**Hand-over after the visit to the college buying group**

Their teaching labs need a magnetic-stirring heating mantle: a bench unit that heats one round-bottom flask and stirs it at the same time, for reflux, distillation and extraction. They and two dealers would take 6,000 a year.

Given:
- Flask: ISO 4797, 500 mL, bulb 105 ± 2 mm. Stir bar: 25 x 10 mm.
- Mains: 230 V, through the labs' own C13 leads (IEC 60320 C14 on our side).

Wanted:
- 500 mL of water from 20 °C to boiling within 25 minutes.
- Stirring in water up to at least 1,400 rpm. Heat and stirring are set separately and without steps, and it can be seen from across the bench which is on. No readout.
- Runs of eight hours. No cutting out during ordinary boiling, even in a 40 °C room with the mains 6% high.
- Students will leave it on with the flask lifted out. That must not start a fire or spoil the unit.
- Flasks boil over and sometimes crack. Up to 500 mL must leave at the bottom without reaching terminals or electronics.
- Outside no hotter than 70 °C at full power. It gets wiped with 70% ethanol.
- The flask and its glassware may bear down with 20 N. With a full flask it must stand on a 10° slope.
- IEC 61010-1; earth path at most 0.1 ohm.
- At most 240 mm across with its controls, 190 mm high and 2.5 kg, all without the cord.
- Works cost 70 euros.

Our means are the usual ones for laboratory equipment: machining, welding, moulding of plastics and rubber, press and sheet work, casting, coating, printing, wood and board work, technical textiles, pressed ceramics, electronics assembly, and catalogue parts.

The designer's answer:

**What has to pass through the bottom**

Heating 500 mL of water by 80 K takes 0.5 × 4.19 × 80 = 168 kJ. In 25 minutes that is 112 W into the water, before any losses. I choose 250 W, so more than half may go astray. At 230 V that means 212 ohm and 1.1 A.

The awkward part is that heat and a magnetic field want the same place. Heat should go up into the glass and nowhere else, while the field must come up from below through everything that holds the heat in. So whatever lies between magnets and flask must be thin, non-magnetic and able to stand the heat.

A solid aluminium seat is the first alternative. A block 130 mm across and 65 mm deep, hollowed for the bulb, weighs 0.54 L × 2.7 = 1.5 kg. That leaves 1.0 kg for the rest, and a steel housing takes about 0.9 kg of it. Warming the block by 130 K also costs about 170 kJ, as much as the water. A soft nest of silica yarn with a heating cord on its back stores little and gives way to a bulb of 103 or 107 mm.

The nest's seat has a radius of 53.6 mm, 0.1 mm over the largest bulb. Behind 2 mm of knit lie 14 turns of 3 mm cord, about 4 mm apart, so roughly 1 mm stays free between them. They cover 137 cm² of seat, or 1.8 W/cm². I estimate the wire at 470 °C under boiling water and the nest's face at 300 °C.

**Keeping the heat away from the rest**

The nest hangs in a rigid bowl of ceramic fibre board. Its wall is 80 − 58.6 = 21.4 mm thick, but only about 10 mm at two niches for terminals and cut-out, and 4 mm where the lower tail climbs behind the terminals. With 0.1 W/mK and 300 K across it, the wall loses about 40 W; 10 mm would lose nearly twice that. Outside it is an air gap that narrows from 15 mm near the bottom to 6 mm at the top. Forming wet fibre in a mould would suit this volume, but it isn't among our means, so the bowl is milled from board under extraction. That is slow and dusty: the milling time for 6,000 a year is still to be worked out, and as refractory fibre dust may cause cancer, a bio-soluble grade must be chosen. It asks for pockets that open upward and corners for a 16 mm cutter.

Under the bowl is a tray of 0.8 mm stainless 304; ordinary steel would short the field. The tray could hang from the outer shell, but then the flask's weight would pass through the shell's three M3 screws. Instead it stands on three 70 mm brass posts, each directly above a foot, so the flask's weight only squeezes the pan's floor between post and foot and never enters the shell.

**Stirring from 24 mm away**

Motor, rotor, tray, bowl and flask stand on one axis. Moving the motor aside with a belt would lower the stack, but the direct stack is 165 mm high against 190 mm allowed, so the belt and its extra bearings buy nothing.

The motor is a bought brushed DC type of 375 rpm per volt: 1,600 rpm needs 4.3 V plus its internal drop, from a 9 V supply. Brushes wear, but the cost aim favours them. Two 22 x 10 mm magnets sit 35 mm apart on a 4 mm steel carrier, which closes the flux below. They are samarium-cobalt, good for 300 °C, because I won't rely on it staying cool under a hot bowl. Their epoxy bears only 200 °C, so the heat there must be worked out. Their tops run 2.8 mm below the tray and about 24 mm below the glass. I estimate 3.3 N mm of coupling against 1.1 N mm of drag in water at 1,600 rpm.

The motor's bracket is stainless, since a magnetic strip under the rotor would give it two places to stick at low speed. The hub's blind bore rests on the shaft's end, which sets the rotor's height without a gauge.

**Where a spill goes**

The bowl has a 5 mm hole at its lowest point. Liquid falls into the tray's 4 mm well and down a tube with a 10 mm bore, which ends 3.9 mm below the pan. The tube stands on the right and the control board on the left. The porcelain terminal block stands 22 mm above the tray's deck, and both cord tails leave the bowl just under the nest's hem.

**Housing and controls**

At 6,000 a year, rolled and welded cones would mean 6,000 seams to dress. A plastic top would sit against the hot rim and couldn't carry the earth. I draw both halves from 0.8 mm DC01 and coat them. The 70 euros decide this too: stainless is kept for tray, drain tube, terminal angle, motor bracket and motor screws. The shell's skirt laps the pan by 8 mm, and three screws enter weld nuts.

Two potentiometers with switches set heat and speed, each with a red lamp. The heat switch breaks both poles. The knobs are moulded ABS, the feet moulded rubber, and the panel a printed polyester film. Bracket, terminal angle and carrier are stamped, and the hub is turned. Inlet, lamps, potentiometers, motor, magnets, heating cord, terminal block and cut-out are bought.

A bimetal cut-out touches the top turns through the bowl's wall and opens at 390 °C within 10 K.

**Closing it up**

1. Weld studs and nuts, then coat. Stick on the overlay; fit inlet, lamps, potentiometers, board and their harnesses.
2. Screw the motor to its bracket, fit the finished rotor, and screw the bracket to the floor. Add the posts, each on a toothed washer, and the feet.
3. Screw down the tray with its drain tube and terminal block. Cement on the bowl, then the cut-out, then the nest with its cord.
4. Connect the shell's earth lead. Its last 215 mm lie round the bowl, so the shell can rest beside the unit meanwhile. Lower the shell, drive three screws and push on the knobs.

**Against the brief**

- Flask: met. The 108 mm opening passes a 107 mm bulb.
- C13 leads: met, with a standard inlet.
- Boiling in 25 minutes: to be tested; 112 W of 250 W must reach the water.
- 1,400 rpm with the given bar: to be tested; the drive is laid out for 1,600.
- Separate stepless settings, visible from afar: laid out, with a potentiometer and a lamp for each; how smoothly the board follows them is to be tested. Both lamps are red and 22.5 mm apart; if they can't be told apart across the bench, one must change colour.
- Eight-hour runs: to be tested, mainly for the brushes.
- No cutting out in ordinary boiling: to be tested, and thin. I estimate 376 °C at the cut-out in the worst case, and it may open at 380 °C.
- Left on empty: to be tested, fire safety included. The cut-out cycles, but I expect short peaks of 605 °C in the wire. Ordinary glass yarn bears 550 °C and would suffer, so the nest is of silica yarn, which bears about 1000 °C but costs more. The cord bears 700 °C. If the cut-out's contacts stick, nothing else limits its heat, so a second, independent limiter must be added.
- Spill: missed for a flask that breaks at once. The hole passes at most 19.6 mm² × 0.6 × 1.1 m/s = 13 mL/s, and the nest holds about 145 mL before liquid reaches the cut-out's slot. A slower boil-over should drain, but it runs down past the cut-out's slot and wets the cord. That is to be tested, and the nest must be dried before use. An earthed stainless dish between nest and cord must keep liquid off all live parts and lead it to a wider drain, still to be worked out; it must also catch what seeps out under the lip, as the nest holds only 2/3 × π × (5.36 cm)³ = 322 mL up to its rim. The cord will run hotter behind the dish, so the cut-out must be set anew, and it must be checked that the cord, left on empty, still stays below the 700 °C it bears.
- 70 °C outside: missed at the top. I estimate 63 °C on the side, 74 °C on top and 81 °C at the lip. The side passes only on that estimate; it must be worked out for a 40 °C room, and the body widened if it fails. A wider body would cool the side, not the lip, which lies on the nest's rim. A fibre ring must part lip and top from that rim; its thickness is to be worked out and adds height.
- Ethanol: coating, film and knobs to be tested.
- 20 N: not shown yet. It spreads over the bowl's broad sole, and the tray passes it to the posts just outside; with the unit's own 20 N, each foot bears about 13 N. The strength of the hot fibre floor, 12 mm thick over the well, and the tray's sag towards the magnets are still to be worked out.
- 10° slope: met for tipping; grip on a wet bench is to be tested. The line between two feet lies 44 mm from the axis. Even with all the mass at the flask's centre, 156.5 mm up, it tips at atan(44/156.5) = 15.7°.
- IEC 61010-1: missed until the dish and the second limiter are in. 0.1 ohm: to be tested. Both halves have earth studs, and toothed washers bite bare metal. The tray is earthed through its three posts. Straight on the coated floor they would have no sure path, so the floor is left bare under them and each stands on a toothed washer too. The foot screws clamp them through steel sleeves, not through the rubber.
- Size: met, 217 mm of the 240 mm allowed, from a knob's face to the skirt opposite, and 165 mm high, which leaves 25 mm for the fibre ring.
- Mass: met, about 2.0 kg of 2.5 kg, with 0.5 kg left for dish and ring.
- 70 euros: not costed. The brushed motor, coated mild steel and plain analogue controls serve it; dish, second limiter, silica yarn and fibre ring add to it.

The dish with its drain, the cut-out's new setting, the second limiter and the fibre ring aren't in the model that follows yet. All of them hold up its release, and so do the costing, the open sums and the tests: at full power, boiling in a 40 °C room with the mains 6% high, with 500 mL spilled at once, and left on empty for eight hours.

design.py (build123d, millimetres) builds the pieces and their assembly, and ends with product, the parts list, where each made piece names the folder of its shop programs. Its other words: bodies: what moves as one, the first standing still; joins: how the copies of a body hold; joints: a tree, each at 0 in the pose drawn; after: joints that move first; holds_by: the pair that keeps a setting, or hand, or load; loose: taken away before the rest moves; flexible: thin and springy; cables: drawn only; order: each copy with the way it comes from, and how far; show: about six seconds of the product at work; set: formed after fitting; along: threaded on before the wire is fixed; beside: lies by the product; in_place: wound, tied or threaded where it sits; carries: the load of its use; yearly: how many are made in a year; spec: the ratings, loads, sizes and flows of such a product; unit: two parts of one bought reducer or screw; harnesses: wires and cables with their ends, holds and runs, cut to length. Part 1 of 2:

FILE: design.py
"""Magnetic stirring heating mantle for a 500 mL round-bottom flask: 230 V, 250 W, 0 to 1600 rpm."""
from math import atan, cos, degrees, pi, radians, sin, sqrt

from build123d import *

# Angles round the body run from the middle of the panel toward the right.

# Housing
SHEET = 0.8
HEIGHT = 165
FOOT_H, FOOT_D, FOOT_SOLE_D = 14, 16, 14.5
FOOT_WEB, FOOT_BORE, SLEEVE_D, SLEEVE_H = 5.6, 9.5, 6, 5  # the screw clamps the sleeve and nips the rubber
FOOT_R, THIRDS = 88, (-60, 60, 180)  # feet, posts and joint screws
PAN_R, PAN_TOP, PAN_CORNER = 100, 79.5, 4
PAN_IN, FLOOR = PAN_R - SHEET, FOOT_H + SHEET
SKIRT_R, SKIRT_Z, LEDGE_Z = PAN_R + 0.4 + SHEET, 71.5, 80.5
CONE_R, CONE_Z, TOP_R = 97.2, 82.5, 84.8
MOUTH_R, LIP_R, LIP_Z, HOLE_R = 56, 55.8, 156.5, 54  # the lip's foot turns in and bears on the nest's rim
JOINT_Z, JOINT_HOLE = 75.5, 4
WELD_NUT_FLATS, WELD_NUT_H, WELD_NUT_PILOT = 7.5, 3, 4.5  # DIN 929 M3
M25_HOLE, M3_HOLE, M4_HOLE, M3_WASHER, M4_WASHER, M8_WASHER = 2.8, 3.4, 4.5, 0.4, 0.5, 0.5
VENT_W, VENT_X, VENT_Y = 3, (28, 56), (-42, -32, -22, -12, 12, 22)  # floor slots
PAN_STUDS, SHELL_STUD_A, SHELL_STUD_Z = [(72, 28), (74, 4)], 165, 108  # earth points
EARTH_NOTCH_A = 74  # from here the shell's earth lead lies round the bowl, long enough to set the shell aside

# Panel
OVERLAY_T, OVERLAY_Z, OVERLAY_H, OVERLAY_ARC, OVERLAY_CORNER = 0.25, 19.5, 51, 118, 2.5
PANEL_R = PAN_R + OVERLAY_T
KNOB_A, KNOB_Z, KNOB_R = 29.5, 46.5, 101.5
LAMP_Z, LAMP_BARREL = (57, 34.5), 18
BUSH_D, PANEL_HOLE = 8, 8.3  # M8 x 0.75 on lamps and potentiometers
SEAT_R = sqrt(PAN_IN**2 - 6**2)  # where a 12 mm toothed washer meets the curved wall, which is bare there to earth lamps and potentiometers
POT_R = SEAT_R - M8_WASHER
KNOB_D, KNOB_FRONT_D, KNOB_SIDE, KNOB_H, KNOB_WALL = 26, 24, 11, 14.5, 2
FLUTES, FLUTE_D, FLUTE_Z = 30, 1.6, 2
BOSS_D, BOSS_Z, KNOB_GRIP, KNOB_EASE = 9, 5.5, 0.2, 0.1
SHAFT_D, SHAFT_ROOT, SHAFT_TEETH, SHAFT_L, BUSH_L = 6, 5.5, 18, 15, 7  # 6 mm split shaft with 18 splines
POT_D, POT_DEPTH, POT_TAB, TAB_HOLE, POT_LUG, POT_REACH, POLE_PITCH = 24, 18, 10.5, 3.2, 7.5, 20, 10
SWEEP = 300  # from off, with the pointer at the lower left

# Inlet: IEC 60320 C14, on a flat drawn into the pan
INLET_A, INLET_Z, INLET_R, FLAT_TOP, FLAT_BLEND = 160, 43, 96, 63, 10
INLET_CUT, INLET_T, INLET_DEPTH, INLET_TAB, INLET_UP, INLET_SCREWS = (27.5, 32, 2), 3, 24, 8, 5, (-20, 20)
INLET_PINS, PIN_LENGTHS = [(-7, INLET_UP - 2), (7, INLET_UP - 2), (0, INLET_UP + 2)], (13, 13, 16)  # earth makes first
INLET_FLOOR = INLET_T - 16.5

# Nest: seats the 105 +/- 2 mm bulb of an ISO 4797 flask, whose centre lies level with the lip's foot
NEST_R, KNIT, FURROW = 53.6, 2, 1.1
RIM_A, COURSES, COURSE_A, STITCH_PITCH, STITCH = 6.5, 14, 4.4, 5.5, (1.6, 2.2, 3.6)  # a stitch: deep, wide, long
BACK_R = NEST_R + KNIT
HEM_R, HEM_T = 72, 4  # the rim runs on under the lip as a hem, which is cemented to the bowl
DIMPLE_R, EYE_R, DIMPLE_DEEP, DIMPLE_COURSES, HEEL_A = 17, 2, 55, 4, 67
NEST_FLOOR = -DIMPLE_DEEP - 3.5

# Element: heating cord of 52 ohm a metre in braided glass, one turn behind each course
# At 250 W under boiling water the wire runs at about 470 C and the nest's face at 300 C; the nest's silica yarn bears about 1000 C
CORD_D, TURNS, FIRST_A, LAST_A = 3, 14, 8, 64
COIL_R, BED_R = BACK_R + CORD_D / 2, BACK_R + CORD_D
TAIL_A, TAIL_R, TAIL_TOP, TAIL_BEND = 270, 78, -8, 2.5  # both tails leave just under the hem, above a spill
RISER_R, RISER_DIP, GROOVE_R, GROOVE_BEND = 62, 4, 65, 33  # the lower one climbs there in a groove behind the turns
BEAD_D, BEAD_H, BEAD_BORE, BEADS = 6, 5, 3.4, 4

# Tray and insulation
POST_H, TRAY_R, WELL_R, WELL_DEEP, NOTCH_D = 70, 94, 58, 4, 18
TRAY_Z = FLOOR + M4_WASHER + POST_H  # toothed washers under the posts earth the tray; the pan's floor is bare there
DECK_Z, WELL_Z = TRAY_Z + SHEET, TRAY_Z - WELL_DEEP
BOWL_R, SOLE_R, SOLE_H = 80, FOOT_R - 4.3, 3  # the heads of the tray's screws centre the sole
NICHE_R, NICHE_W, CHANNEL_W, SILL_W = 69, 38, 16, 20  # two niches in the bowl's outside, for terminal block and cut-out
GROOVE_X, GROOVE_Z, SILL_Z = GROOVE_R - CHANNEL_W / 2, NEST_FLOOR + 0.5 + CHANNEL_W / 2, TAIL_TOP - CORD_D
WEEP_D = 5  # a spill leaves the bowl at 13 mL/s at most, which the well's tube passes out under the pan
DRAIN_AT, DRAIN_D, DRAIN_WALL, DRAIN_L, DRAIN_HOLE = (44, 0), 12, 1, 72, 14
BLOCK, BLOCK_Z, BLOCK_PITCH, BLOCK_WEB, BLOCK_BORES = (21, 18, 15), 117.5, 11, 4, 6
BLOCK_R, BLOCK_TOP = TAIL_R - BLOCK_BORES, BLOCK_Z + BLOCK[1] / 2
ANGLE_T, ANGLE_FOOT = 1.5, 12
# The cut-out's cap touches the top turns and its back stands in the air, so it follows three quarters of the wire's heat:
# 340 C under boiling water, 376 C on high mains. It opens at 390 C, which holds the wire to 540 C under a hot charge and to short peaks of 605 C in a dry run
CUTOUT_A, CUTOUT_TILT, CUTOUT_D, CUTOUT_H, CUTOUT_TAB, CUTOUT_TOP = 230, 13, 15.8, 13, 6, 22

# Stirrer
MOTOR_Z, MOTOR_D, MOTOR_L = 59.5, 27.7, 37.8  # frame 385
MOTOR_BOSS, MOTOR_PITCH, MOTOR_TAB, SPINDLE_D, SPINDLE_L = 10, 16, 9, 2.3, 15
BRACKET_T, BRACKET_W, BRACKET_SPAN = 1.5, 30, 39  # bracket and motor screws are not magnetic, so the rotor doesn't cog
BRACKET_L, BRACKET_PITCH = 68, 56
CARRIER_Z, CARRIER_T, CARRIER_W, SEAT_D, SEAT_DEEP = MOTOR_Z + 6, 4, 30, 22.2, 1
MAGNET_D, MAGNET_H, MAGNET_PITCH = 22, 10, 35
HUB_D, HUB_H, HUB_BORE, SPIGOT_D, SPIGOT_PLAY, STAKE_D, STAKE_H = 11, 7, 2.35, 5.5, 0.1, 6.8, 0.6
HUB_Z = CARRIER_Z + CARRIER_T
HUB_SEAT = MOTOR_Z + SPINDLE_L - HUB_Z  # the bore's floor rests on the spindle's end and sets the rotor's height

# Control board
BOARD_AT, BOARD, BOARD_T, BOARD_PITCH, BOARD_HOLE, STANDOFF_H = (-48, 11.5), (56, 96, 3), 1.6, (48, 88), 3.2, 10
BOARD_Z = FLOOR + STANDOFF_H
BOARD_SCREWS = [(BOARD_AT[0] + i * BOARD_PITCH[0] / 2, BOARD_AT[1] + j * BOARD_PITCH[1] / 2) for i in (-1, 1) for j in (-1, 1)]
BRACKET_SCREWS = [(0, s * BRACKET_PITCH / 2) for s in (-1, 1)]

UP = (Align.CENTER, Align.CENTER, Align.MIN)
DOWN = (Align.CENTER, Align.CENTER, Align.MAX)
FLIP = Rot(180, 0, 0)


def round_at(angle, r):
    return r * sin(radians(angle)), -r * cos(radians(angle))


def on_wall(angle, z, r):
    """A place on the round wall: its z points outward, its y up."""
    return Pos(*round_at(angle, r), z) * Rot(0, 0, angle) * Rot(90, 0, 0)


def on_bulb(r, angle):
    """Radius and height of a point that lies so many degrees below the bulb's equator."""
    return r * cos(radians(angle)), -r * sin(radians(angle))


FEET = [round_at(a, FOOT_R) for a in THIRDS]
SHELL_LINE = [(HOLE_R, LIP_Z + SHEET), (LIP_R, LIP_Z + SHEET), (MOUTH_R, HEIGHT), (TOP_R, HEIGHT), (CONE_R, CONE_Z), (SKIRT_R, LEDGE_Z), (SKIRT_R, SKIRT_Z)]
SHELL_RADII = [1.6, 2.5, 3, 2, 2.5]
TRAY_LINE = [(0, WELL_Z + SHEET), (WELL_R, WELL_Z + SHEET), (WELL_R + WELL_DEEP, DECK_Z), (TRAY_R, DECK_Z)]
TRAY_RADII = [2.5, 3.3]
PAN_SIDE_HOLES = [
    *[(on_wall(a, JOINT_Z, PAN_R), WELD_NUT_PILOT) for a in THIRDS],
    *[(on_wall(INLET_A, INLET_Z, INLET_R) * Pos(x, 0), M3_HOLE) for x in INLET_SCREWS],
    *[(on_wall(0, z, PAN_R), PANEL_HOLE) for z in LAMP_Z],
    *[(on_wall(a, KNOB_Z, PAN_R), PANEL_HOLE) for a in (-KNOB_A, KNOB_A)],
    *[(on_wall(a, KNOB_Z + POT_TAB, PAN_R), TAB_HOLE) for a in (-KNOB_A, KNOB_A)]]
PAN_FLOOR_HOLES = [*[(p, M4_HOLE) for p in FEET], *[(p, M3_HOLE) for p in BOARD_SCREWS + BRACKET_SCREWS], (DRAIN_AT, DRAIN_HOLE)]
TRAY_HOLES = [*[(p, M4_HOLE) for p in FEET], (DRAIN_AT, DRAIN_D)]
TRAY_NOTCHES = [(round_at(a, TRAY_R), NOTCH_D) for a in (EARTH_NOTCH_A, TAIL_A)]  # they pass the shell's earth lead and the heater's feed
CUTOUT_SEAT = on_wall(90 + CUTOUT_A - TAIL_A, 0, 0) * Rot(CUTOUT_TILT, 0, 0) * Pos(0, 0, BED_R)
OVERLAY_HOLES = [(0, LAMP_Z[0]), (0, LAMP_Z[1]), (-KNOB_A, KNOB_Z), (KNOB_A, KNOB_Z)]


def drawn_wall(line, radii):
    """Sheet drawn round the axis; the line is the section of its upper face."""
    with BuildPart() as wall:
        with BuildSketch(Plane.XZ):
            with BuildLine():
                FilletPolyline(*line, radius=radii)
                offset(amount=SHEET, side=Side.RIGHT)
            make_face()
        revolve(axis=Axis.Z)
    return wall.part


def make_shell():
    with BuildPart() as shell:
        add(drawn_wall(SHELL_LINE, SHELL_RADII))
        with Locations(*[on_wall(a, JOINT_Z, SKIRT_R) for a in THIRDS]):
            Cylinder(JOINT_HOLE / 2, 6, mode=Mode.SUBTRACT)
    return shell.part


def pan_body(inset, top=PAN_TOP):
    """The solid that the pan's outside encloses, or with an inset its inside."""
    flat, ramp = INLET_R - inset, FLAT_TOP + inset / 4
    with BuildPart() as body:
        with Locations((0, 0, FOOT_H + inset)):
            Cylinder(PAN_R - inset, top - FOOT_H - inset, align=UP)
        with BuildSketch(Plane.XZ.rotated((0, 0, INLET_A - 90))):  # flat for the inlet
            Polygon((flat, 0), (flat + 5, 0), (flat + 5, ramp + 10), (flat, ramp), align=None)
        extrude(amount=PAN_R, both=True, mode=Mode.SUBTRACT)
        fillet(body.edges(Select.NEW).filter_by_position(Axis.Z, FLOOR + 1, top), FLAT_BLEND - inset)
        fillet(body.edges().group_by(Axis.Z)[0], PAN_CORNER - inset)
    return body.part


def make_pan():
    with BuildPart() as pan:
        add(pan_body(0))
        add(pan_body(SHEET), mode=Mode.SUBTRACT)
        for place, d in PAN_SIDE_HOLES:
            with Locations(place):
                Cylinder(d / 2, 6, mode=Mode.SUBTRACT)
        with BuildSketch(Plane(on_wall(INLET_A, INLET_Z, INLET_R))):
            RectangleRounded(*INLET_CUT)
        extrude(amount=3, both=True, mode=Mode.SUBTRACT)
        with BuildSketch(Plane.XY.offset(FOOT_H)):
            for point, d in PAN_FLOOR_HOLES:
                with Locations(point):
                    Circle(d / 2)
            with Locations(*[(sum(VENT_X) / 2, y) for y in VENT_Y]):
                SlotCenterToCenter(VENT_X[1] - VENT_X[0], VENT_W)
        extrude(amount=SHEET, mode=Mode.SUBTRACT)
    return pan.part


def make_overlay():
    with BuildPart() as overlay:
        with BuildSketch(Plane.XZ.rotated((0, 0, -90 - OVERLAY_ARC / 2))):
            with Locations((PAN_R, OVERLAY_Z)):
                Rectangle(OVERLAY_T, OVERLAY_H, align=Align.MIN)
        revolve(axis=Axis.Z, revolution_arc=OVERLAY_ARC)
        fillet(overlay.edges().sort_by(SortBy.LENGTH)[:4], OVERLAY_CORNER)
        with Locations(*[on_wall(a, z, PAN_R) for a, z in OVERLAY_HOLES]):
            Cylinder(PANEL_HOLE / 2, 4, mode=Mode.SUBTRACT)
    return overlay.part


def make_foot():
    with BuildPart() as foot:
        Cone(FOOT_SOLE_D / 2, FOOT_D / 2, FOOT_H, align=UP)
        fillet(foot.edges().group_by(Axis.Z)[0], 1.2)
        Cone(FOOT_BORE / 2 + 0.2, FOOT_BORE / 2, FOOT_H - FOOT_WEB, align=UP, mode=Mode.SUBTRACT)
        Hole(SLEEVE_D / 2)
    return foot.part


def make_knob():
    rim, front = KNOB_D / 2, KNOB_FRONT_D / 2
    ceiling = POT_R + SHAFT_L - KNOB_R  # the shaft's end bears here
    with BuildPart() as knob:
        with BuildSketch(Plane.XZ) as section:
            with BuildLine():
                Polyline((0, KNOB_H), (0, ceiling), (BOSS_D / 2 + 1, ceiling), (front - KNOB_WALL, KNOB_SIDE - 0.6), (rim - KNOB_WALL, 0), (rim, 0), (front, KNOB_SIDE))
                TangentArc((0, KNOB_H), (front, KNOB_SIDE), tangent=(1, 0))
            make_face()
            fillet(section.vertices().sort_by_distance((front, KNOB_SIDE))[:2], 1.5)
        revolve(axis=Axis.Z)
        with PolarLocations(0, FLUTES), Locations(Pos(rim + 0.1, 0) * Rot(0, -degrees(atan((rim - front) / KNOB_SIDE)), 0) * Pos(0, 0, FLUTE_Z)):
            Cylinder(FLUTE_D / 2, KNOB_H, align=UP, mode=Mode.SUBTRACT)
        with BuildSketch(Plane.YZ):  # pointer rib
            with BuildLine():
                Polyline((0, KNOB_H - 0.1), (0, ceiling + 0.5), (front - 1.5, KNOB_SIDE), (front - 0.8, KNOB_SIDE), (front - 0.9, KNOB_SIDE + 1.3))
                TangentArc((0, KNOB_H - 0.1), (front - 0.9, KNOB_SIDE + 1.3), tangent=(1, 0.1))
            make_face()
        extrude(amount=0.5, both=True)
        with Locations((0, 0, BOSS_Z)):
            Cone(BOSS_D / 2 - 0.2, BOSS_D / 2, ceiling + 0.5 - BOSS_Z, align=UP)
            Cone(SHAFT_D / 2 + 0.3, SHAFT_D / 2 - 0.5, 0.8, align=UP, mode=Mode.SUBTRACT)  # lead-in
        with BuildSketch(Plane.XY.offset(BOSS_Z)):
            Polygon(*splines(SHAFT_D + KNOB_EASE, SHAFT_ROOT - KNOB_GRIP), align=None)
        extrude(amount=ceiling - BOSS_Z, taper=0.6, mode=Mode.SUBTRACT)
    return knob.part


def splines(*diameters):
    return [round_at(180 * k / SHAFT_TEETH, diameters[k % 2] / 2) for k in range(2 * SHAFT_TEETH)]


def make_nest():
    angles = [RIM_A + k * COURSE_A for k in range(COURSES + 1)]
    furrows = [on_bulb(NEST_R + FURROW, a) for a in angles]
    rings = [(DIMPLE_R - (DIMPLE_R - EYE_R) * k / DIMPLE_COURSES, -DIMPLE_DEEP) for k in range(DIMPLE_COURSES + 1)]
    heel, neck = on_bulb(BACK_R, HEEL_A), (sqrt(BACK_R**2 - HEM_T**2), -HEM_T)

    def row(r, z, tilt):
        count = round(2 * pi * r / STITCH_PITCH)
        return [Rot(0, 0, 360 * (i + 0.5) / count) * Pos(r, 0, z) * Rot(0, tilt, 0) for i in range(count)]

    with BuildPart() as nest:
        with BuildSketch(Plane.XZ):
            with BuildLine():
                ThreePointArc((BACK_R, 0), on_bulb(HOLE_R, RIM_A / 2), furrows[0])
                for k in range(COURSES):
                    ThreePointArc(furrows[k], on_bulb(NEST_R, angles[k] + COURSE_A / 2), furrows[k + 1])
                Line(furrows[-1], rings[0])
                for outer, inner in zip(rings, rings[1:]):
                    SagittaArc(outer, inner, -1)
                Polyline(rings[-1], (EYE_R, NEST_FLOOR), (DIMPLE_R + 2, NEST_FLOOR), heel)
                ThreePointArc(heel, on_bulb(BACK_R, HEEL_A / 2), neck)
                Polyline(neck, (HEM_R, -HEM_T), (HEM_R, 0), (BACK_R, 0))
            make_face()
        revolve(axis=Axis.Z)
        with Locations([place for point, a in zip(furrows[:-1], angles) for place in row(*point, a)]):
            Box(*STITCH)
        with Locations([place for r, z in rings[1:-1] for place in row(r, z, 90)]):  # the dimple's stitches
            Box(*STITCH)
        with Locations(row(NEST_R, 0, 0)):  # the rim's binding
            Box(KNIT + 1, STITCH[1] - 0.4, HEM_T - 0.5, align=(Align.MIN, Align.CENTER, Align.MAX))
    return nest.part


def element_path():
    """Half turns on the nest's back, each a little lower than the last; the tails lie toward +x and end in the terminal block."""
    ends = [Vector(r * (-1) ** k, 0, z) for k in range(2 * TURNS + 1) for r, z in [on_bulb(COIL_R, FIRST_A + (LAST_A - FIRST_A) * k / (2 * TURNS))]]
    side, foot = BLOCK_PITCH / 2, BLOCK_Z + 1 - LIP_Z
    lead, dip = ends[0] + Vector(side, -side), Vector(side, 0, -RISER_DIP).normalized() * side
    trail = ends[-1] + Vector(0, side) + dip
    climb = [(r, side, z) for a in (50, 34, 18) for r, z in [on_bulb(RISER_R + 1, a)]]
    with BuildLine() as path:
        FilletPolyline((TAIL_R, -side, foot), (TAIL_R, -side, lead.Z), lead, radius=TAIL_BEND)
        TangentArc(lead, ends[0], tangent=(-1, 0, 0))
        for k in range(2 * TURNS):
            TangentArc(ends[k], ends[k + 1], tangent=(0, (-1) ** k, 0))
        TangentArc(ends[-1], trail, tangent=(0, 1, 0))
        FilletPolyline(trail, trail + dip * 0.4, *climb, (RISER_R, side, TAIL_TOP), (TAIL_R, side, TAIL_TOP), (TAIL_R, side, foot), radius=TAIL_BEND)
    return path.wire()


def make_element():
    path = element_path()
    with BuildPart() as element:
        with BuildSketch(Plane(path @ 0, z_dir=path % 0)):
            Circle(CORD_D / 2)
        sweep(path=path)
    return element.part


def make_bowl():
    """Rigid fibre; the nest's hem lies on its top, and its floor drains into the tray's well."""
    base, heel, brim = DECK_Z - LIP_Z, on_bulb(BED_R, HEEL_A), (sqrt(BED_R**2 - HEM_T**2), -HEM_T)
    with BuildPart() as bowl:
        with BuildSketch(Plane.XZ):
            with BuildLine():
                ThreePointArc(brim, on_bulb(BED_R, HEEL_A / 2), heel)
                Polyline(heel, (heel[0], NEST_FLOOR), (WEEP_D / 2, NEST_FLOOR), (WEEP_D / 2, base), (SOLE_R, base), (SOLE_R, base + SOLE_H),
                         (BOWL_R, base + SOLE_H), (BOWL_R, -HEM_T), brim)
            make_face()
        revolve(axis=Axis.Z)
        with BuildLine(Plane.XZ.offset(-BLOCK_PITCH / 2)):  # groove for the lower tail; it drains to the floor
            FilletPolyline((0, GROOVE_Z), (GROOVE_X, GROOVE_Z), (GROOVE_X, 0), radius=GROOVE_BEND)
        with BuildSketch(Plane.YZ), Locations((BLOCK_PITCH / 2, GROOVE_Z + CHANNEL_W / 2)):
            SlotCenterToCenter(CHANNEL_W, CHANNEL_W, rotation=90)
        sweep(mode=Mode.SUBTRACT)
        with Locations((NICHE_R, 0, SILL_Z)):  # sill for both tails
            Box(NICHE_W, SILL_W, CHANNEL_W, align=UP, mode=Mode.SUBTRACT)
        with BuildSketch(Plane.XY.offset(base)), PolarLocations(NICHE_R + NICHE_W / 2, 2, 0, 2 * (CUTOUT_A - TAIL_A)):
            RectangleRounded(NICHE_W, NICHE_W, CHANNEL_W / 2)
        extrude(amount=-base, mode=Mode.SUBTRACT)
        with BuildSketch(Plane(CUTOUT_SEAT).offset(-KNIT)), Locations((0, CHANNEL_W / 2)):  # the cut-out drops into this slot
            SlotCenterToCenter(CHANNEL_W, CHANNEL_W, rotation=90)
        extrude(amount=CUTOUT_TOP, mode=Mode.SUBTRACT)
    return bowl.part


def make_bead():
    with BuildPart() as bead:
        Cylinder(BEAD_D / 2, BEAD_H, align=UP)
        chamfer(bead.edges().filter_by(GeomType.CIRCLE), 0.4)
        Hole(BEAD_BORE / 2)
    return bead.part


def make_tray():
    with BuildPart() as tray:
        add(drawn_wall(TRAY_LINE, TRAY_RADII))
        for point, d in TRAY_HOLES + TRAY_NOTCHES:
            with Locations((*point, TRAY_Z)):
                Cylinder(d / 2, 4 * WELL_DEEP, mode=Mode.SUBTRACT)
    return tray.part


def make_drain():
    with BuildPart() as drain:
        Cylinder(DRAIN_D / 2, DRAIN_L, align=DOWN)
        Hole(DRAIN_D / 2 - DRAIN_WALL)
    return drain.part


def bent_strip(line, thickness, width):
    """A strip with inner bend radii of one thickness; the line is its middle, seen along y."""
    with BuildPart() as strip:
        with BuildSketch(Plane.XZ):
            with BuildLine():
                FilletPolyline(*line, radius=1.5 * thickness)
            trace(line_width=thickness)
        extrude(amount=width / 2, both=True)
    return strip.part


def make_angle():
    """Stands on the tray and carries the terminal block on its face at x = 0."""
    middle = ANGLE_T / 2
    with BuildPart() as angle:
        add(bent_strip([(-middle, BLOCK_TOP - DECK_Z), (-middle, middle), (ANGLE_FOOT - ANGLE_T, middle)], ANGLE_T, BLOCK[0]))
        with Locations(Location((0, 0, BLOCK_Z - DECK_Z), (0, 90, 0))):
            Hole(3 / 2)  # M3
    return angle.part


def make_bracket():
    """Top hat; the motor hangs under its crown, at z = 0."""
    leg, crown, sole = (BRACKET_SPAN - BRACKET_T) / 2, BRACKET_T / 2, FLOOR - MOTOR_Z
    with BuildPart() as bracket:
        add(bent_strip([(-BRACKET_L / 2, sole + crown), (-leg, sole + crown), (-leg, crown), (leg, crown), (leg, sole + crown), (BRACKET_L / 2, sole + crown)], BRACKET_T, BRACKET_W))
        Cylinder((MOTOR_BOSS + 0.1) / 2, 4, mode=Mode.SUBTRACT)
        with GridLocations(MOTOR_PITCH, 0, 2, 1):
            Cylinder(M25_HOLE / 2, 4, mode=Mode.SUBTRACT)
        with GridLocations(BRACKET_PITCH, 0, 2, 1):
            Hole(M3_HOLE / 2)
    return bracket.part


def make_carrier():
    """Closes the flux under the magnets, which two half-sheared seats locate."""
    with BuildPart() as carrier:
        with BuildSketch():
            SlotCenterToCenter(MAGNET_PITCH, CARRIER_W)
        extrude(amount=CARRIER_T)
        with GridLocations(MAGNET_PITCH, 0, 2, 1):
            Cylinder(SEAT_D / 2, SEAT_DEEP, align=DOWN)
            with Locations((0, 0, CARRIER_T)):
                Hole(SEAT_D / 2, SEAT_DEEP)
        Hole(SPIGOT_D / 2)
    return carrier.part


def make_hub(staked=True):
    """Its shoulder lies on the carrier at z = 0; the spigot is upset underneath."""
    upset = CARRIER_T * (SPIGOT_D**2 - HUB_BORE**2) + STAKE_H * (STAKE_D**2 - HUB_BORE**2)
    spigot = SPIGOT_D - (0 if staked else SPIGOT_PLAY)
    with BuildPart() as hub:
        Cylinder(HUB_D / 2, HUB_H, align=UP)
        chamfer(hub.edges().group_by(Axis.Z)[-1], 0.3)
        Cylinder(spigot / 2, CARRIER_T if staked else upset / (spigot**2 - HUB_BORE**2), align=DOWN)
        if staked:
            with Locations((0, 0, -CARRIER_T)):
                Cylinder(STAKE_D / 2, STAKE_H, align=DOWN)
        with Locations((0, 0, HUB_SEAT)):
            Cylinder(HUB_BORE / 2, SPINDLE_L, align=DOWN, mode=Mode.SUBTRACT)
        with Locations(on_wall(0, HUB_SEAT / 2, 0)):
            Cylinder(3 / 2, HUB_D, align=UP, mode=Mode.SUBTRACT)  # M3, for the set screw
    return hub.part


def make_board():
    with BuildPart() as board:
        with BuildSketch():
            RectangleRounded(*BOARD)
            with GridLocations(*BOARD_PITCH, 2, 2):
                Circle(BOARD_HOLE / 2, mode=Mode.SUBTRACT)
        extrude(amount=BOARD_T)
    return board.part



def make_screw(d, length):
    """ISO 7045 pan head."""
    head, high = {2.5: (5, 2.1), 3: (5.6, 2.4), 4: (8, 3.1)}[d]
    with BuildPart() as screw:
        Cylinder(head / 2, high, align=UP)
        fillet(screw.edges().group_by(Axis.Z)[-1], 0.6 * high)
        with BuildSketch(Plane.XY.offset(high)):
            Rectangle(0.55 * head, 0.12 * head)
            Rectangle(0.12 * head, 0.55 * head)
        extrude(amount=-0.6 * high, mode=Mode.SUBTRACT)
        Cylinder(d / 2, length, align=DOWN)
        chamfer(screw.edges().group_by(Axis.Z)[0], 0.12 * d)
    return screw.part


def make_countersunk_screw():
    with BuildPart() as screw:
        Cone(3 / 2, 6.72 / 2, 1.86, align=DOWN)
        Cylinder(3 / 2, 8, align=DOWN)
        chamfer(screw.edges().group_by(Axis.Z)[0], 0.3)
        with BuildSketch():
            RegularPolygon(2 / 2, 6, major_radius=False)
        extrude(amount=-1.3, mode=Mode.SUBTRACT)
    return screw.part


def make_set_screw():
    with BuildPart() as screw:
        Cylinder(3 / 2, 4, align=DOWN)
        chamfer(screw.edges().group_by(Axis.Z)[0], 0.36)
        with BuildSketch():
            RegularPolygon(1.5 / 2, 6, major_radius=False)
        extrude(amount=-1.5, mode=Mode.SUBTRACT)
    return screw.part


def make_hexagon(d, flats, length, depth=None):
    """A nut, or a standoff that is tapped to a depth from both ends."""
    with BuildPart() as hexagon:
        with BuildSketch():
            RegularPolygon(flats / 2, 6, major_radius=False)
        extrude(amount=length)
        with Locations((0, 0, 0), (0, 0, length - (depth or length))):
            Cylinder(d / 2, depth or length, align=UP, mode=Mode.SUBTRACT)
    return hexagon.part


def make_weld_nut():
    with BuildPart() as nut:
        add(make_hexagon(3, WELD_NUT_FLATS, WELD_NUT_H))
        Cylinder(WELD_NUT_PILOT / 2, 0.55, align=DOWN)
        Hole(3 / 2)
    return nut.part


def make_washer(bore, d, thickness):
    with BuildPart() as washer:
        Cylinder(d / 2, thickness, align=UP)
        Hole(bore / 2)
    return washer.part


def make_stud():
    with BuildPart() as stud:
        Cylinder(5.5 / 2, 1, align=UP)
        Cylinder(4 / 2, 8, align=UP)
        chamfer(stud.edges().group_by(Axis.Z)[-1], 0.4)
    return stud.part


def make_magnet():
    with BuildPart() as magnet:
        Cylinder(MAGNET_D / 2, MAGNET_H, align=UP)
        chamfer(magnet.edges().filter_by(GeomType.CIRCLE), 0.2)
    return magnet.part


def make_motor():
    with BuildPart() as motor:
        Cylinder(MOTOR_D / 2, MOTOR_L, align=DOWN)
        fillet(motor.edges().filter_by(GeomType.CIRCLE), 0.9)
        with Locations((0, 0, 2)):
            Cylinder(MOTOR_BOSS / 2, MOTOR_L + 4.5, align=DOWN)  # bearings
        with Locations((-MOTOR_TAB, 0, -MOTOR_L), (MOTOR_TAB, 0, -MOTOR_L)):
            Box(0.4, 2.8, 5, align=DOWN)
        with GridLocations(MOTOR_PITCH, 0, 2, 1):
            Cylinder(2.5 / 2, 8, mode=Mode.SUBTRACT)
        Cylinder(SPINDLE_D / 2 + 0.02, 2 * MOTOR_L, mode=Mode.SUBTRACT)
    return motor.part


def make_spindle():
    with BuildPart() as spindle:
        with Locations((0, 0, SPINDLE_L)):
            Cylinder(SPINDLE_D / 2, MOTOR_L + SPINDLE_L - 0.1, align=DOWN)
        chamfer(spindle.edges().group_by(Axis.Z)[-1], 0.2)
    return spindle.part


def make_pot(poles):
    with BuildPart() as pot:
        Cylinder(12 / 2, 1, align=DOWN)
        Cylinder(BUSH_D / 2, BUSH_L, align=UP)
        with Locations((0, 0, -1)):
            Cylinder(POT_D / 2, POT_DEPTH - 1, align=DOWN)
        with Locations((0, POT_TAB, 0.15)):
            Box(2.6, 0.9, 2.5)  # locating tab
        with Locations(*[(x, POT_REACH / 2, -6) for x in (-POT_LUG, 0, POT_LUG)]):
            Box(2.2, POT_REACH, 0.5)  # track lugs
        with Locations((0, 0, -POT_DEPTH)), GridLocations(2 * POT_LUG, POLE_PITCH, 2, poles):
            Box(0.5, 2.8, 5, align=DOWN)  # switch lugs
        Cylinder(SHAFT_D / 2 + 0.06, 2 * BUSH_L, mode=Mode.SUBTRACT)
    return pot.part


def make_pot_shaft():
    with BuildPart() as shaft:
        Cylinder(SHAFT_D / 2, 2 * BUSH_L - 0.2)
        with BuildSketch():
            Polygon(*splines(SHAFT_D, SHAFT_ROOT), align=None)
        extrude(amount=SHAFT_L)
        with Locations((0, 0, SHAFT_L)):
            Box(1, SHAFT_D, SHAFT_L - BUSH_L - 1, align=DOWN, mode=Mode.SUBTRACT)  # the split lets the knob spring on
    return shaft.part


def make_bezel():
    with BuildPart() as bezel:
        Cone(9.5 / 2, 7.5 / 2, 3.5, align=UP)
        Cylinder(BUSH_D / 2, LAMP_BARREL, align=DOWN)
        add(make_lens(), mode=Mode.SUBTRACT)
    return bezel.part


def make_lens():
    with BuildPart() as lens:
        Cylinder(6.2 / 2, 5.8, align=UP)
        fillet(lens.edges().group_by(Axis.Z)[-1], 2.3)
        Cylinder(7.2 / 2, 1, align=UP)
    return lens.part


def c13_face(play):
    w, h = 12 + play, 8 + play
    return [(x, INLET_UP + y) for x, y in [(-w, -h), (w, -h), (w, h - 5), (w - 5, h), (5 - w, h), (-w, h - 5)]]


def make_inlet():
    w, h, r = INLET_CUT
    with BuildPart() as inlet:
        with BuildSketch():
            RectangleRounded(31, 36, 2)
            with Locations(*[(x, 0) for x in INLET_SCREWS]):
                Circle(5)
            make_hull()
        extrude(amount=INLET_T)
        with BuildSketch():
            RectangleRounded(w - 0.4, h - 0.4, r + 0.3)
        extrude(amount=-INLET_DEPTH)
        with BuildSketch(Plane.XY.offset(INLET_T)):
            Polygon(*c13_face(0.3), align=None)
        extrude(amount=INLET_FLOOR - INLET_T, mode=Mode.SUBTRACT)
        with BuildSketch(Plane.XY.offset(INLET_T)):  # fuse drawer
            with Locations((0, -10.2)):
                Rectangle(24, 8)
                Rectangle(23, 7, mode=Mode.SUBTRACT)
            with Locations((0, -7.2)):
                Rectangle(7, 2)
        extrude(amount=-1.5, mode=Mode.SUBTRACT)
        for point, length in zip(INLET_PINS, PIN_LENGTHS):
            with Locations((*point, INLET_FLOOR)):
                Box(2, 4, length, align=UP)
        with Locations(*[(*p, -INLET_DEPTH) for p in INLET_PINS]):
            Box(0.8, 4.8, INLET_TAB, align=DOWN)
        with Locations(*[(x, 0, INLET_T) for x in INLET_SCREWS]):
            CounterSinkHole(M3_HOLE / 2, 3.2)
    return inlet.part


def make_connector():
    with BuildPart() as connector:
        with BuildSketch(Plane.XY.offset(INLET_FLOOR)):
            Polygon(*c13_face(0.1), align=None)
            with Locations(*INLET_PINS):
                Rectangle(2.1, 4.4, mode=Mode.SUBTRACT)
        extrude(amount=18)
        for z, size in ((4.5, (28, 20, 4)), (36, (20, 16, 5))):
            with BuildSketch(Plane((0, INLET_UP, z))):
                RectangleRounded(*size)
        loft()
        with Locations((0, INLET_UP, 36)):
            Cone(6, 4.5, 16, align=UP)
    return connector.part


def make_plug():
    with BuildPart() as plug:
        Cylinder(37 / 2, 21, align=UP)
        with Locations((0, 0, 21)):
            Cone(37 / 2, 9, 17, align=UP)
        Cone(9, 4.5, 56, align=UP)
        with GridLocations(19, 0, 2, 1):
            Cylinder(4.8 / 2, 19, align=DOWN)
    return plug.part


def make_block():
    with BuildPart() as block:
        Box(*BLOCK, align=UP)
        fillet(block.edges().filter_by(Axis.Z), 1.5)
        with Locations((0, 0, BLOCK[2])):
            CounterBoreHole(M3_HOLE / 2, 3.1, BLOCK[2] - BLOCK_WEB)
            with GridLocations(BLOCK_PITCH + 2, 9, 2, 2):
                Hole(2.2, 4)  # wells of the clamp screws
        with Locations(*[Location((s * BLOCK_PITCH / 2, 0, BLOCK_BORES), (90, 0, 0)) for s in (-1, 1)]):
            Hole(CORD_D / 2)
    return block.part


def make_cutout():
    with BuildPart() as cutout:
        Cylinder(CUTOUT_D / 2, 4.5, align=UP)  # sensing cap
        Cylinder(CUTOUT_D / 2 - 0.5, CUTOUT_H, align=UP)
        with GridLocations(2 * CUTOUT_TAB, 0, 2, 1):
            Box(0.8, 6.3, CUTOUT_TOP, align=UP)
    return cutout.part


def make_stir_bar():
    with BuildPart() as bar:
        Cylinder(10 / 2, 25, rotation=(0, 90, 0))
        fillet(bar.edges().filter_by(GeomType.CIRCLE), 4.5)
    return bar.part

HEAT, STIR = [on_wall(a, KNOB_Z, POT_R) for a in (-KNOB_A, KNOB_A)]
OFF = Rot(0, 0, SWEEP / 2)
HEAT_LAMP, STIR_LAMP = [on_wall(0, z, PANEL_R) for z in LAMP_Z]
INLET = on_wall(INLET_A, INLET_Z, INLET_R)
HEATER = Pos(0, 0, LIP_Z) * Rot(0, 0, TAIL_A - 90)
TERMINALS, CUTOUT = on_wall(TAIL_A, BLOCK_Z, BLOCK_R), HEATER * CUTOUT_SEAT
PLUG = Pos(-15, 215, 37 / 2) * Rot(0, 90, 0) * Rot(0, 0, 90) * Pos(0, 0, -56)
DRIVE = Pos(0, 0, MOTOR_Z) * Rot(0, 0, 90)
SHELL_STUD = on_wall(SHELL_STUD_A, CONE_Z, CONE_R) * Rot(-Vector(0, 1).get_angle(Vector(CONE_R - TOP_R, HEIGHT - CONE_Z)), 0, 0) * Pos(0, SHELL_STUD_Z - CONE_Z, -SHEET - 0.04) * FLIP
STUDS = [Pos(*PAN_STUDS[0], FLOOR), Pos(*PAN_STUDS[1], FLOOR), SHELL_STUD]
LUG_TOP = 1.8  # stud flange and ring lug
TRAY_SCREWS = [Pos(*p, DECK_Z) for p in FEET]
BOARD_SEATS = [*[Pos(*p, FOOT_H) * FLIP for p in BOARD_SCREWS], *[Pos(*p, BOARD_Z + BOARD_T) for p in BOARD_SCREWS]]
NUT_SEATS = [*[INLET * Pos(x, 0, -SHEET) * FLIP for x in INLET_SCREWS], *[Pos(*p, FLOOR + BRACKET_T) for p in BRACKET_SCREWS]]
BRACKET_SEATS = [Pos(*p, FOOT_H) * FLIP for p in BRACKET_SCREWS]

if __name__ == "__main__":
    foot, knob, bead, magnet, stud = make_foot(), make_knob(), make_bead(), make_magnet(), make_stud()
    pot_shaft, bezel, lens = make_pot_shaft(), make_bezel(), make_lens()
    panel_nut, post, standoff = make_hexagon(BUSH_D, 10, 2), make_hexagon(4, 7, POST_H, 10), make_hexagon(3, 5.5, STANDOFF_H)
    m3_screw, m3_washer, m4_washer = make_screw(3, 6), make_washer(3.2, 6, M3_WASHER), make_washer(4.3, 8, M4_WASHER)
    assembly = Compound(children=[
        Location() * make_pan(),  # Pan-1
        Location() * make_shell(),  # Shell-1
        *[on_wall(a, JOINT_Z, SKIRT_R) * m3_screw for a in THIRDS],  # Joint screw
        *[on_wall(a, JOINT_Z, sqrt(PAN_IN**2 - WELD_NUT_FLATS**2 / 3)) * FLIP * make_weld_nut() for a in THIRDS],  # Weld nut
        Location() * make_overlay(),  # Overlay-1
        *[Pos(p) * foot for p in FEET],  # Foot
        *[Pos(*p, FOOT_H) * FLIP * make_washer(4.3, SLEEVE_D, SLEEVE_H) for p in FEET],  # Foot sleeve
        *[Pos(*p, FOOT_H - SLEEVE_H) * FLIP * make_washer(4.3, 9, 0.8) for p in FEET],  # Foot washer
        *[Pos(*p, FOOT_H - SLEEVE_H - 0.8) * FLIP * make_screw(4, 12) for p in FEET],  # Foot screw
        *[Pos(*p, FLOOR) * m4_washer for p in FEET],  # Post washer
        *[Pos(*p, FLOOR + M4_WASHER) * post for p in FEET],  # Post
        *[place * stud for place in STUDS],  # Earth stud
        *[place * Pos(0, 0, LUG_TOP) * m4_washer for place in STUDS],  # Earth washer
        *[place * Pos(0, 0, LUG_TOP + M4_WASHER) * make_hexagon(4, 7, 3.2) for place in STUDS],  # Earth nut
        HEAT * make_pot(2),  # Heat potentiometer-1
        HEAT * OFF * pot_shaft,  # Heat shaft-1
        STIR * make_pot(1),  # Speed potentiometer-1
        STIR * OFF * pot_shaft,  # Speed shaft-1
        *[on_wall(a, KNOB_Z, KNOB_R) * OFF * knob for a in (-KNOB_A, KNOB_A)],  # Knob
        HEAT_LAMP * bezel,  # Heat lamp bezel-1
        HEAT_LAMP * lens,  # Heat lamp-1
        STIR_LAMP * bezel,  # Stirring lamp bezel-1
        STIR_LAMP * lens,  # Stirring lamp-1
        *[on_wall(a, z, POT_R) * make_washer(8.2, 12, M8_WASHER) for a, z in OVERLAY_HOLES],  # Panel washer
        *[on_wall(a, z, PANEL_R if a else POT_R - 2) * panel_nut for a, z in OVERLAY_HOLES],  # Panel nut
        INLET * make_inlet(),  # Inlet-1
        *[INLET * Pos(x, 0, INLET_T + 0.16) * make_countersunk_screw() for x in INLET_SCREWS],  # Inlet screw
        INLET * make_connector(),  # Cord connector-1
        PLUG * make_plug(),  # Mains plug-1
        *[Pos(*p, FLOOR) * standoff for p in BOARD_SCREWS],  # Standoff
        Pos(*BOARD_AT, BOARD_Z) * make_board(),  # Control board-1
        *[place * m3_washer for place in BOARD_SEATS],  # Board washer
        *[place * Pos(0, 0, M3_WASHER) * m3_screw for place in BOARD_SEATS],  # Board screw
        *[place * m3_washer for place in NUT_SEATS],  # Nut washer
        *[place * Pos(0, 0, M3_WASHER) * make_hexagon(3, 5.5, 2.4) for place in NUT_SEATS],  # Nut
        *[place * m3_washer for place in BRACKET_SEATS],  # Bracket washer
        *[place * Pos(0, 0, M3_WASHER) * make_screw(3, 8) for place in BRACKET_SEATS],  # Bracket screw
        DRIVE * make_bracket(),  # Motor bracket-1
        DRIVE * make_motor(),  # Motor-1
        DRIVE * make_spindle(),  # Motor shaft-1
        *[DRIVE * Pos(s * MOTOR_PITCH / 2, 0, BRACKET_T) * make_screw(2.5, 4) for s in (-1, 1)],  # Motor screw
        Pos(0, 0, CARRIER_Z) * make_carrier(),  # Magnet carrier-1
        Pos(0, 0, HUB_Z) * make_hub(),  # Hub-1
        on_wall(0, HUB_Z + HUB_SEAT / 2, SPINDLE_D / 2 + 4) * make_set_screw(),  # Set screw-1
        *[Pos(s * MAGNET_PITCH / 2, 0, HUB_Z - SEAT_DEEP) * magnet for s in (-1, 1)],  # Magnet
        Location() * make_tray(),  # Tray-1
        *[place * m4_washer for place in TRAY_SCREWS],  # Tray washer
        *[place * Pos(0, 0, M4_WASHER) * make_screw(4, 8) for place in TRAY_SCREWS],  # Tray screw
        Pos(*DRAIN_AT, WELL_Z + SHEET) * make_drain(),  # Drain tube-1
        HEATER * Pos(BLOCK_R, 0, DECK_Z - LIP_Z) * make_angle(),  # Terminal angle-1
        TERMINALS * make_block(),  # Terminal block-1
        TERMINALS * Pos(0, 0, BLOCK_WEB) * m3_screw,  # Block screw-1
        CUTOUT * make_cutout(),  # Thermal cut-out-1
        *[HEATER * Pos(TAIL_R, s * BLOCK_PITCH / 2, BLOCK_TOP + k * BEAD_H - LIP_Z) * bead for k in range(BEADS) for s in (-1, 1)],  # Lead bead
        HEATER * make_bowl(),  # Insulating bowl-1
        HEATER * make_element(),  # Heating element-1
        HEATER * make_nest(),  # Nest-1
        Pos(-45, 125, 5) * make_stir_bar(),  # Stir bar-1
    ])


def at(place, *point):
    return [round(v, 3) for v in (place * Pos(*point)).position]


def way(place, *direction):
    return [round(v, 5) for v in (place * Pos(*direction)).position - place.position]


def copies(name, count, first=1):
    return [f"{name}-{k}" for k in range(first, first + count)]


def put(names, direction, travel=40):
    return {"put": [names] if isinstance(names, str) else names, "from": direction, "travel": travel}


def thread(male, d, pitch, start, end, x=0):
    return {"male": male, "d": d, "pitch": pitch, "from": [x, 0, start], "to": [x, 0, end]}


def unit(name, material, finish, grams, *threads):
    return {"bought": name, "material": material, "finish": finish, "grams": grams, **({"threads": list(threads)} if threads else {})}


def nuts(first, count, direction, travel=20):
    return [put(copies(name, count, first), direction, travel) for name in ("Nut washer", "Nut")]


def socket(ref):
    return {"board": "Control board-1", "ref": ref}


def end(copy, by, place, out, *points):
    """Wire ends on a copy, given in its own frame; the pins count from 1."""
    middle = sum((Vector(p) for p in points), Vector()) / len(points)
    return {"on": copy, "by": by, "at": at(place, *middle), "out": way(place, *out), "pins": {str(k + 1): at(place, *p) for k, p in enumerate(points)}}


def pot_ends(copy, place, track_lug, poles):
    """The switch, pole by pole, and the wiper with one end of the track; the lug at +x is the anticlockwise end."""
    return {"switch": end(copy, "solder", place, BELOW, *[(x, y, -POT_DEPTH - 5) for y in poles for x in (-POT_LUG, POT_LUG)]),
            "track": end(copy, "solder", place, BELOW, *[(x, POT_REACH - 1.5, -6.3) for x in (track_lug, 0)])}


def lamp_end(copy, place):
    return end(copy, "lead", place, BELOW, (-1.5, 0, -LAMP_BARREL), (1.5, 0, -LAMP_BARREL))


def pole(side):
    return end("Terminal block-1", "ferrule uninsulated", TERMINALS, (0, -1, 0), (side * BLOCK_PITCH / 2, -BLOCK[1] / 2, BLOCK_BORES))


def cutout_tab(side):
    return {**end("Thermal cut-out-1", "flag 6.3 uninsulated nickel-plated steel", CUTOUT, (0, -1, 0), (side * CUTOUT_TAB, -6.3 / 2, CUTOUT_TOP - 4)), "row": way(CUTOUT, *ABOVE)}


def inlet_tabs(pins):
    return end("Inlet-1", "spade 4.8", INLET, BELOW, *[(*p, -INLET_DEPTH - INLET_TAB) for p in pins])


def earth_lug(k, out):
    return {**end(f"Earth stud-{k + 1}", "ring M4", STUDS[k], out, (0, 0, 1)), "row": way(STUDS[k], *ABOVE)}


def round_bowl(*places):
    return [[*round_at(angle, (BOWL_R + TRAY_R) / 2), z] for angle, z in places]


def harness(name, after, ends, runs, wires, **holds):
    return {"name": name, "after": after, "ends": ends, "holds": holds, "runs": runs, "wires": wires}


ABOVE, BELOW = [0, 0, 1], [0, 0, -1]
LIVE, NEUTRAL, EARTH, AMPS = "0.75 mm2 silicone brown", "0.75 mm2 silicone blue", "0.75 mm2 silicone green-yellow", 1.1
HOT_LIVE, HOT_NEUTRAL = "0.5 mm2 mica-glass brown", "0.5 mm2 PTFE blue"  # the cut-out's leads: nickel-plated copper under mica and glass braid, 450 C
OFF_WHITE = "#e9e6e1 paint"
HEAT_POT = "rotary potentiometer 24 mm, 470k linear, 350 V, splined split shaft 15, M8, with two-pole switch 250 V 4 A"
SPEED_POT = "rotary potentiometer 24 mm, 1k linear, splined split shaft 15, M8, with switch"
HEAT_LED, STIR_LED = "panel indicator lamp 8 mm, LED, 230 V AC, 0.3 W, red", "panel indicator lamp 8 mm, LED, 9 to 12 V DC, 0.1 W, red"
MOTOR = "small brushed DC motor 385, 24 V 10 W, 375 rpm a volt, shaft 15"
CORD_SET = "mains cord set 3 x 0.75 mm2, 10 A, CEE 7/7 plug to IEC 60320 C13 connector"
KNOBS = [("heat", "Heat", HEAT, "Knob-1"), ("speed", "Speed", STIR, "Knob-2")]
KNOB_TORQUE = [[0, 12], [15, 50], [25, 5], [30, 12], [SWEEP - 2, 12], [SWEEP, 60]]

product = {
    "name": "Magnetic stirring heating mantle, 500 mL",
    "yearly": 6000,
    "pieces": {
        "Pan": {"folder": "pan", "material": "steel DC01", "finish": OFF_WHITE},
        "Shell": {"folder": "shell", "material": "steel DC01", "finish": OFF_WHITE},
        "Overlay": {"folder": "overlay", "material": "polyester film", "finish": "#008a7e plastic", "flexible": True},
        "Foot": {"folder": "foot", "material": "rubber NBR", "finish": "black rubber"},
        "Knob": {"folder": "knob", "material": "ABS", "finish": "#1a2380 plastic"},
        "Nest": {"folder": "nest", "material": "insulation winding", "finish": "#f1ebdc fabric"},  # knitted silica yarn
        "Insulating bowl": {"folder": "bowl", "material": "ceramic fibre board", "finish": "white felt"},
        "Lead bead": {"folder": "bead", "material": "ceramic steatite", "finish": "white ceramic"},
        "Tray": {"folder": "tray", "material": "stainless steel 304", "finish": "stainless steel"},
        "Drain tube": {"folder": "drain", "material": "stainless steel 304", "finish": "stainless steel"},
        "Terminal angle": {"folder": "angle", "material": "stainless steel 304", "finish": "stainless steel"},
        "Motor bracket": {"folder": "bracket", "material": "stainless steel 304", "finish": "stainless steel"},
        "Magnet carrier": {"folder": "carrier", "material": "mild steel S235", "finish": "zinc steel"},
        "Hub": {"folder": "hub", "material": "mild steel S235", "finish": "zinc steel", "set": True},
        "Control board": {"folder": "board", "material": "FR4", "finish": "green plastic"},
        "Joint screw": {"bought": "ISO7045 M3x6", "finish": "nickel"},  # with thread locker
        "Foot screw": {"bought": "ISO7045 M4x12"},  # with thread locker
        "Motor screw": {"bought": "ISO7045 M2.5x4", "material": "stainless steel 304", "finish": "stainless steel"},  # A2, with thread locker
        "Set screw": {"bought": "ISO4026 M3x4"},  # with thread locker
        "Tray screw": {"bought": "ISO7045 M4x8"},
        "Inlet screw": {"bought": "ISO10642 M3x8"},
        "Bracket screw": {"bought": "ISO7045 M3x8"},
        "Board screw": {"bought": "ISO7045 M3x6"},
        "Block screw": {"bought": "ISO7045 M3x6"},
        "Nut": {"bought": "ISO4032 M3"},
        "Earth nut": {"bought": "ISO4032 M4"},
        "Foot washer": {"bought": "ISO7089 M4"},
        **{f"{name} washer": unit(f"toothed lock washer DIN 6798 A M{d}", "spring steel", "zinc steel", d**3 / 400) for name, d in (("Board", 3), ("Bracket", 3), ("Nut", 3), ("Earth", 4), ("Post", 4), ("Tray", 4))},
        "Panel washer": unit("toothed lock washer for a panel bush, teeth inside, bore 8.2, outside 12, 0.5 thick", "spring steel", "zinc steel", 0.2),
        "Foot sleeve": unit("steel spacer sleeve, bore 4.3, outside 6, 5 long", "mild steel S235", "zinc steel", 0.5),
        "Weld nut": unit("hexagon weld nut DIN 929 M3, plain steel", "mild steel S235", "steel", 0.8, thread(False, 3, 0.5, -0.55, WELD_NUT_H)),
        "Earth stud": unit("weld stud M4 x 8, ISO 13918 PT, steel 4.8, copper plated", "mild steel S235", "copper plated steel", 0.73, thread(True, 4, 0.7, 2, 8)),
        "Post": unit("brass spacer M4 x 70, hexagon 7, tapped at both ends", "brass", "brass", 23, thread(False, 4, 0.7, 0, 10), thread(False, 4, 0.7, POST_H, POST_H - 10)),
        "Standoff": unit("brass spacer M3 x 10, hexagon 5.5, tapped through", "brass", "brass", 1.7, thread(False, 3, 0.5, 0, STANDOFF_H)),
        "Panel nut": unit("thin panel nut M8x0.75, hexagon 10, 2 thick, brass", "brass", "nickel", 0.6, thread(False, BUSH_D, 0.75, 0, 2)),
        "Heat potentiometer": unit(HEAT_POT, "zinc steel", "zinc steel", 24, thread(True, BUSH_D, 0.75, 0.5, BUSH_L)),
        "Heat shaft": unit(HEAT_POT, "aluminium", "aluminium", 1.6),
        "Speed potentiometer": unit(SPEED_POT, "zinc steel", "zinc steel", 24, thread(True, BUSH_D, 0.75, 0.5, BUSH_L)),
        "Speed shaft": unit(SPEED_POT, "aluminium", "aluminium", 1.6),
        "Heat lamp bezel": unit(HEAT_LED, "brass", "chrome", 4.1, thread(True, BUSH_D, 0.75, 0, -16)),
        "Heat lamp": unit(HEAT_LED, "pc", "#a01420 plastic", 0.2),
        "Stirring lamp bezel": unit(STIR_LED, "brass", "chrome", 4.1, thread(True, BUSH_D, 0.75, 0, -16)),
        "Stirring lamp": unit(STIR_LED, "pc", "#a01420 plastic", 0.2),
        "Inlet": unit("IEC appliance inlet C14, 10 A, with fuse, screwed, 4.8 mm tabs", "pa6", "black plastic", 18),
        "Cord connector": unit(CORD_SET, "pvc", "black plastic", 30),
        "Mains plug": unit(CORD_SET, "pvc", "black plastic", 45),
        "Motor": unit(MOTOR, "steel", "zinc steel", 75, *[thread(False, 2.5, 0.45, 0, -3, s * MOTOR_PITCH / 2) for s in (-1, 1)]),
        "Motor shaft": unit(MOTOR, "steel", "steel", 1.6),
        "Magnet": unit("disc magnet SmCo 22 x 10, 300 C", "magnet SmCo", "nickel", 32),
        "Terminal block": unit("porcelain terminal block, 2 poles, 2.5 mm2, 450 V, 350 C", "porcelain", "white ceramic", 14),
        "Heating element": unit("heating cord, nickel-chromium wire in braided high-temperature glass, 3 mm, 4.1 m, 212 ohm, 230 V 250 W, 700 C, with cold ends", "nichrome", "#f1ebdc fabric", 45),
        "Thermal cut-out": unit("ceramic high-temperature bimetal disc thermal cut-out, 390 C within 10 K, opens when hot, 250 V 10 A, no bracket", "steatite ceramic", "white ceramic", 6),
        "Stir bar": unit("magnetic stir bar 25 x 10, PTFE over alnico", "PTFE", "white plastic", 6),
    },
    "bodies": {
        "frame": ["Pan-1"],
        "heat knob": ["Knob-1", "Heat shaft-1"],
        "speed knob": ["Knob-2", "Speed shaft-1"],
        "rotor": ["Motor shaft-1", "Hub-1", "Magnet carrier-1", "Set screw-1", *copies("Magnet", 2)],
        "connector": ["Cord connector-1"],
    },
    "joins": [
        ["Overlay-1", "Pan-1", "glue"],
        ["Earth stud-1", "Pan-1", "weld"], ["Earth stud-2", "Pan-1", "weld"], ["Earth stud-3", "Shell-1", "weld"],  # capacitor discharge
        *[[nut, "Pan-1", "weld"] for nut in copies("Weld nut", 3)],  # projection welds; like the studs, before coating
        ["Knob-1", "Heat shaft-1", "press"], ["Knob-2", "Speed shaft-1", "press"],
        ["Hub-1", "Magnet carrier-1", "stake"],
        *[[magnet, "Magnet carrier-1", "glue"] for magnet in copies("Magnet", 2)],  # 200 C epoxy; one north up, one south up
        ["Drain tube-1", "Tray-1", "weld"], ["Terminal angle-1", "Tray-1", "weld"],  # the tube all round, the angle by spots
        ["Heating element-1", "Nest-1", "tie"],
        *[[copy, "Insulating bowl-1", "glue"] for copy in ("Nest-1", "Thermal cut-out-1", "Tray-1")],  # silicate cement, 1000 C
    ],
    "joints": [
        *[{"name": name, "type": "hinge", "on": "frame", "moves": f"{name} knob", "at": at(place, 0, 0, 0), "axis": way(place, 0, 0, -1),
           "range": [0, SWEEP], "holds_by": [f"{pot} shaft-1", f"{pot} potentiometer-1"]} for name, pot, place, _ in KNOBS],
        {"name": "stir", "type": "hinge", "on": "frame", "moves": "rotor", "at": [0, 0, MOTOR_Z], "axis": ABOVE},
        {"name": "cord", "type": "slide", "on": "frame", "moves": "connector", "at": at(INLET, 0, INLET_UP, 0), "axis": way(INLET, 0, 0, 1), "range": [0, 20], "loose": True},
    ],
    "order": [
        put("Pan-1", ABOVE),
        put(copies("Earth stud", 2), ABOVE, 80),
        *[put(f"Weld nut-{k + 1}", way(on_wall(a, 0, 0), 0, 0, -1), 20) for k, a in enumerate(THIRDS)],
        put("Overlay-1", [0, -1, 0], 60),
        put("Inlet-1", way(INLET, 0, 0, 1)),
        put(copies("Inlet screw", 2), way(INLET, 0, 0, 1)),
        *nuts(1, 2, way(INLET, 0, 0, -1)),
        put(["Heat lamp bezel-1", "Heat lamp-1"], [0, -1, 0]),
        put(["Stirring lamp bezel-1", "Stirring lamp-1"], [0, -1, 0]),
        *[put(copies(name, 2), [0, 1, 0], 25) for name in ("Panel washer", "Panel nut")],
        *[step for k, (_, pot, place, _) in enumerate(KNOBS) for step in (
            put(f"Panel washer-{3 + k}", way(place, 0, 0, -1), 25),
            put([f"{pot} potentiometer-1", f"{pot} shaft-1"], way(place, 0, 0, -1), 25),
            put(f"Panel nut-{3 + k}", way(place, 0, 0, 1)))],
        put(copies("Standoff", 4), ABOVE, 80),
        *[put(copies(name, 4), BELOW) for name in ("Board washer", "Board screw")],
        put("Control board-1", ABOVE, 80),
        *[put(copies(name, 4, 5), ABOVE, 80) for name in ("Board washer", "Board screw")],
        {"group": "rotor", "steps": [put("Magnet carrier-1", ABOVE), put("Hub-1", ABOVE), put(copies("Magnet", 2), ABOVE)]},
        {"group": "drive", "steps": [
            put("Motor bracket-1", ABOVE), put(["Motor-1", "Motor shaft-1"], BELOW, 70), put(copies("Motor screw", 2), ABOVE),
            put("@rotor", ABOVE), put("Set screw-1", [0, -1, 0])]},
        put("@drive", ABOVE, 80),
        *[put(copies(name, 2), BELOW) for name in ("Bracket washer", "Bracket screw")],
        *nuts(3, 2, ABOVE),
        *[put(copies(name, 3), ABOVE, 80) for name in ("Post washer", "Post")],
        *[put(copies(name, 3), BELOW) for name in ("Foot", "Foot sleeve", "Foot washer", "Foot screw")],
        *[put(copies(name, 2), ABOVE, 80) for name in ("Earth washer", "Earth nut")],
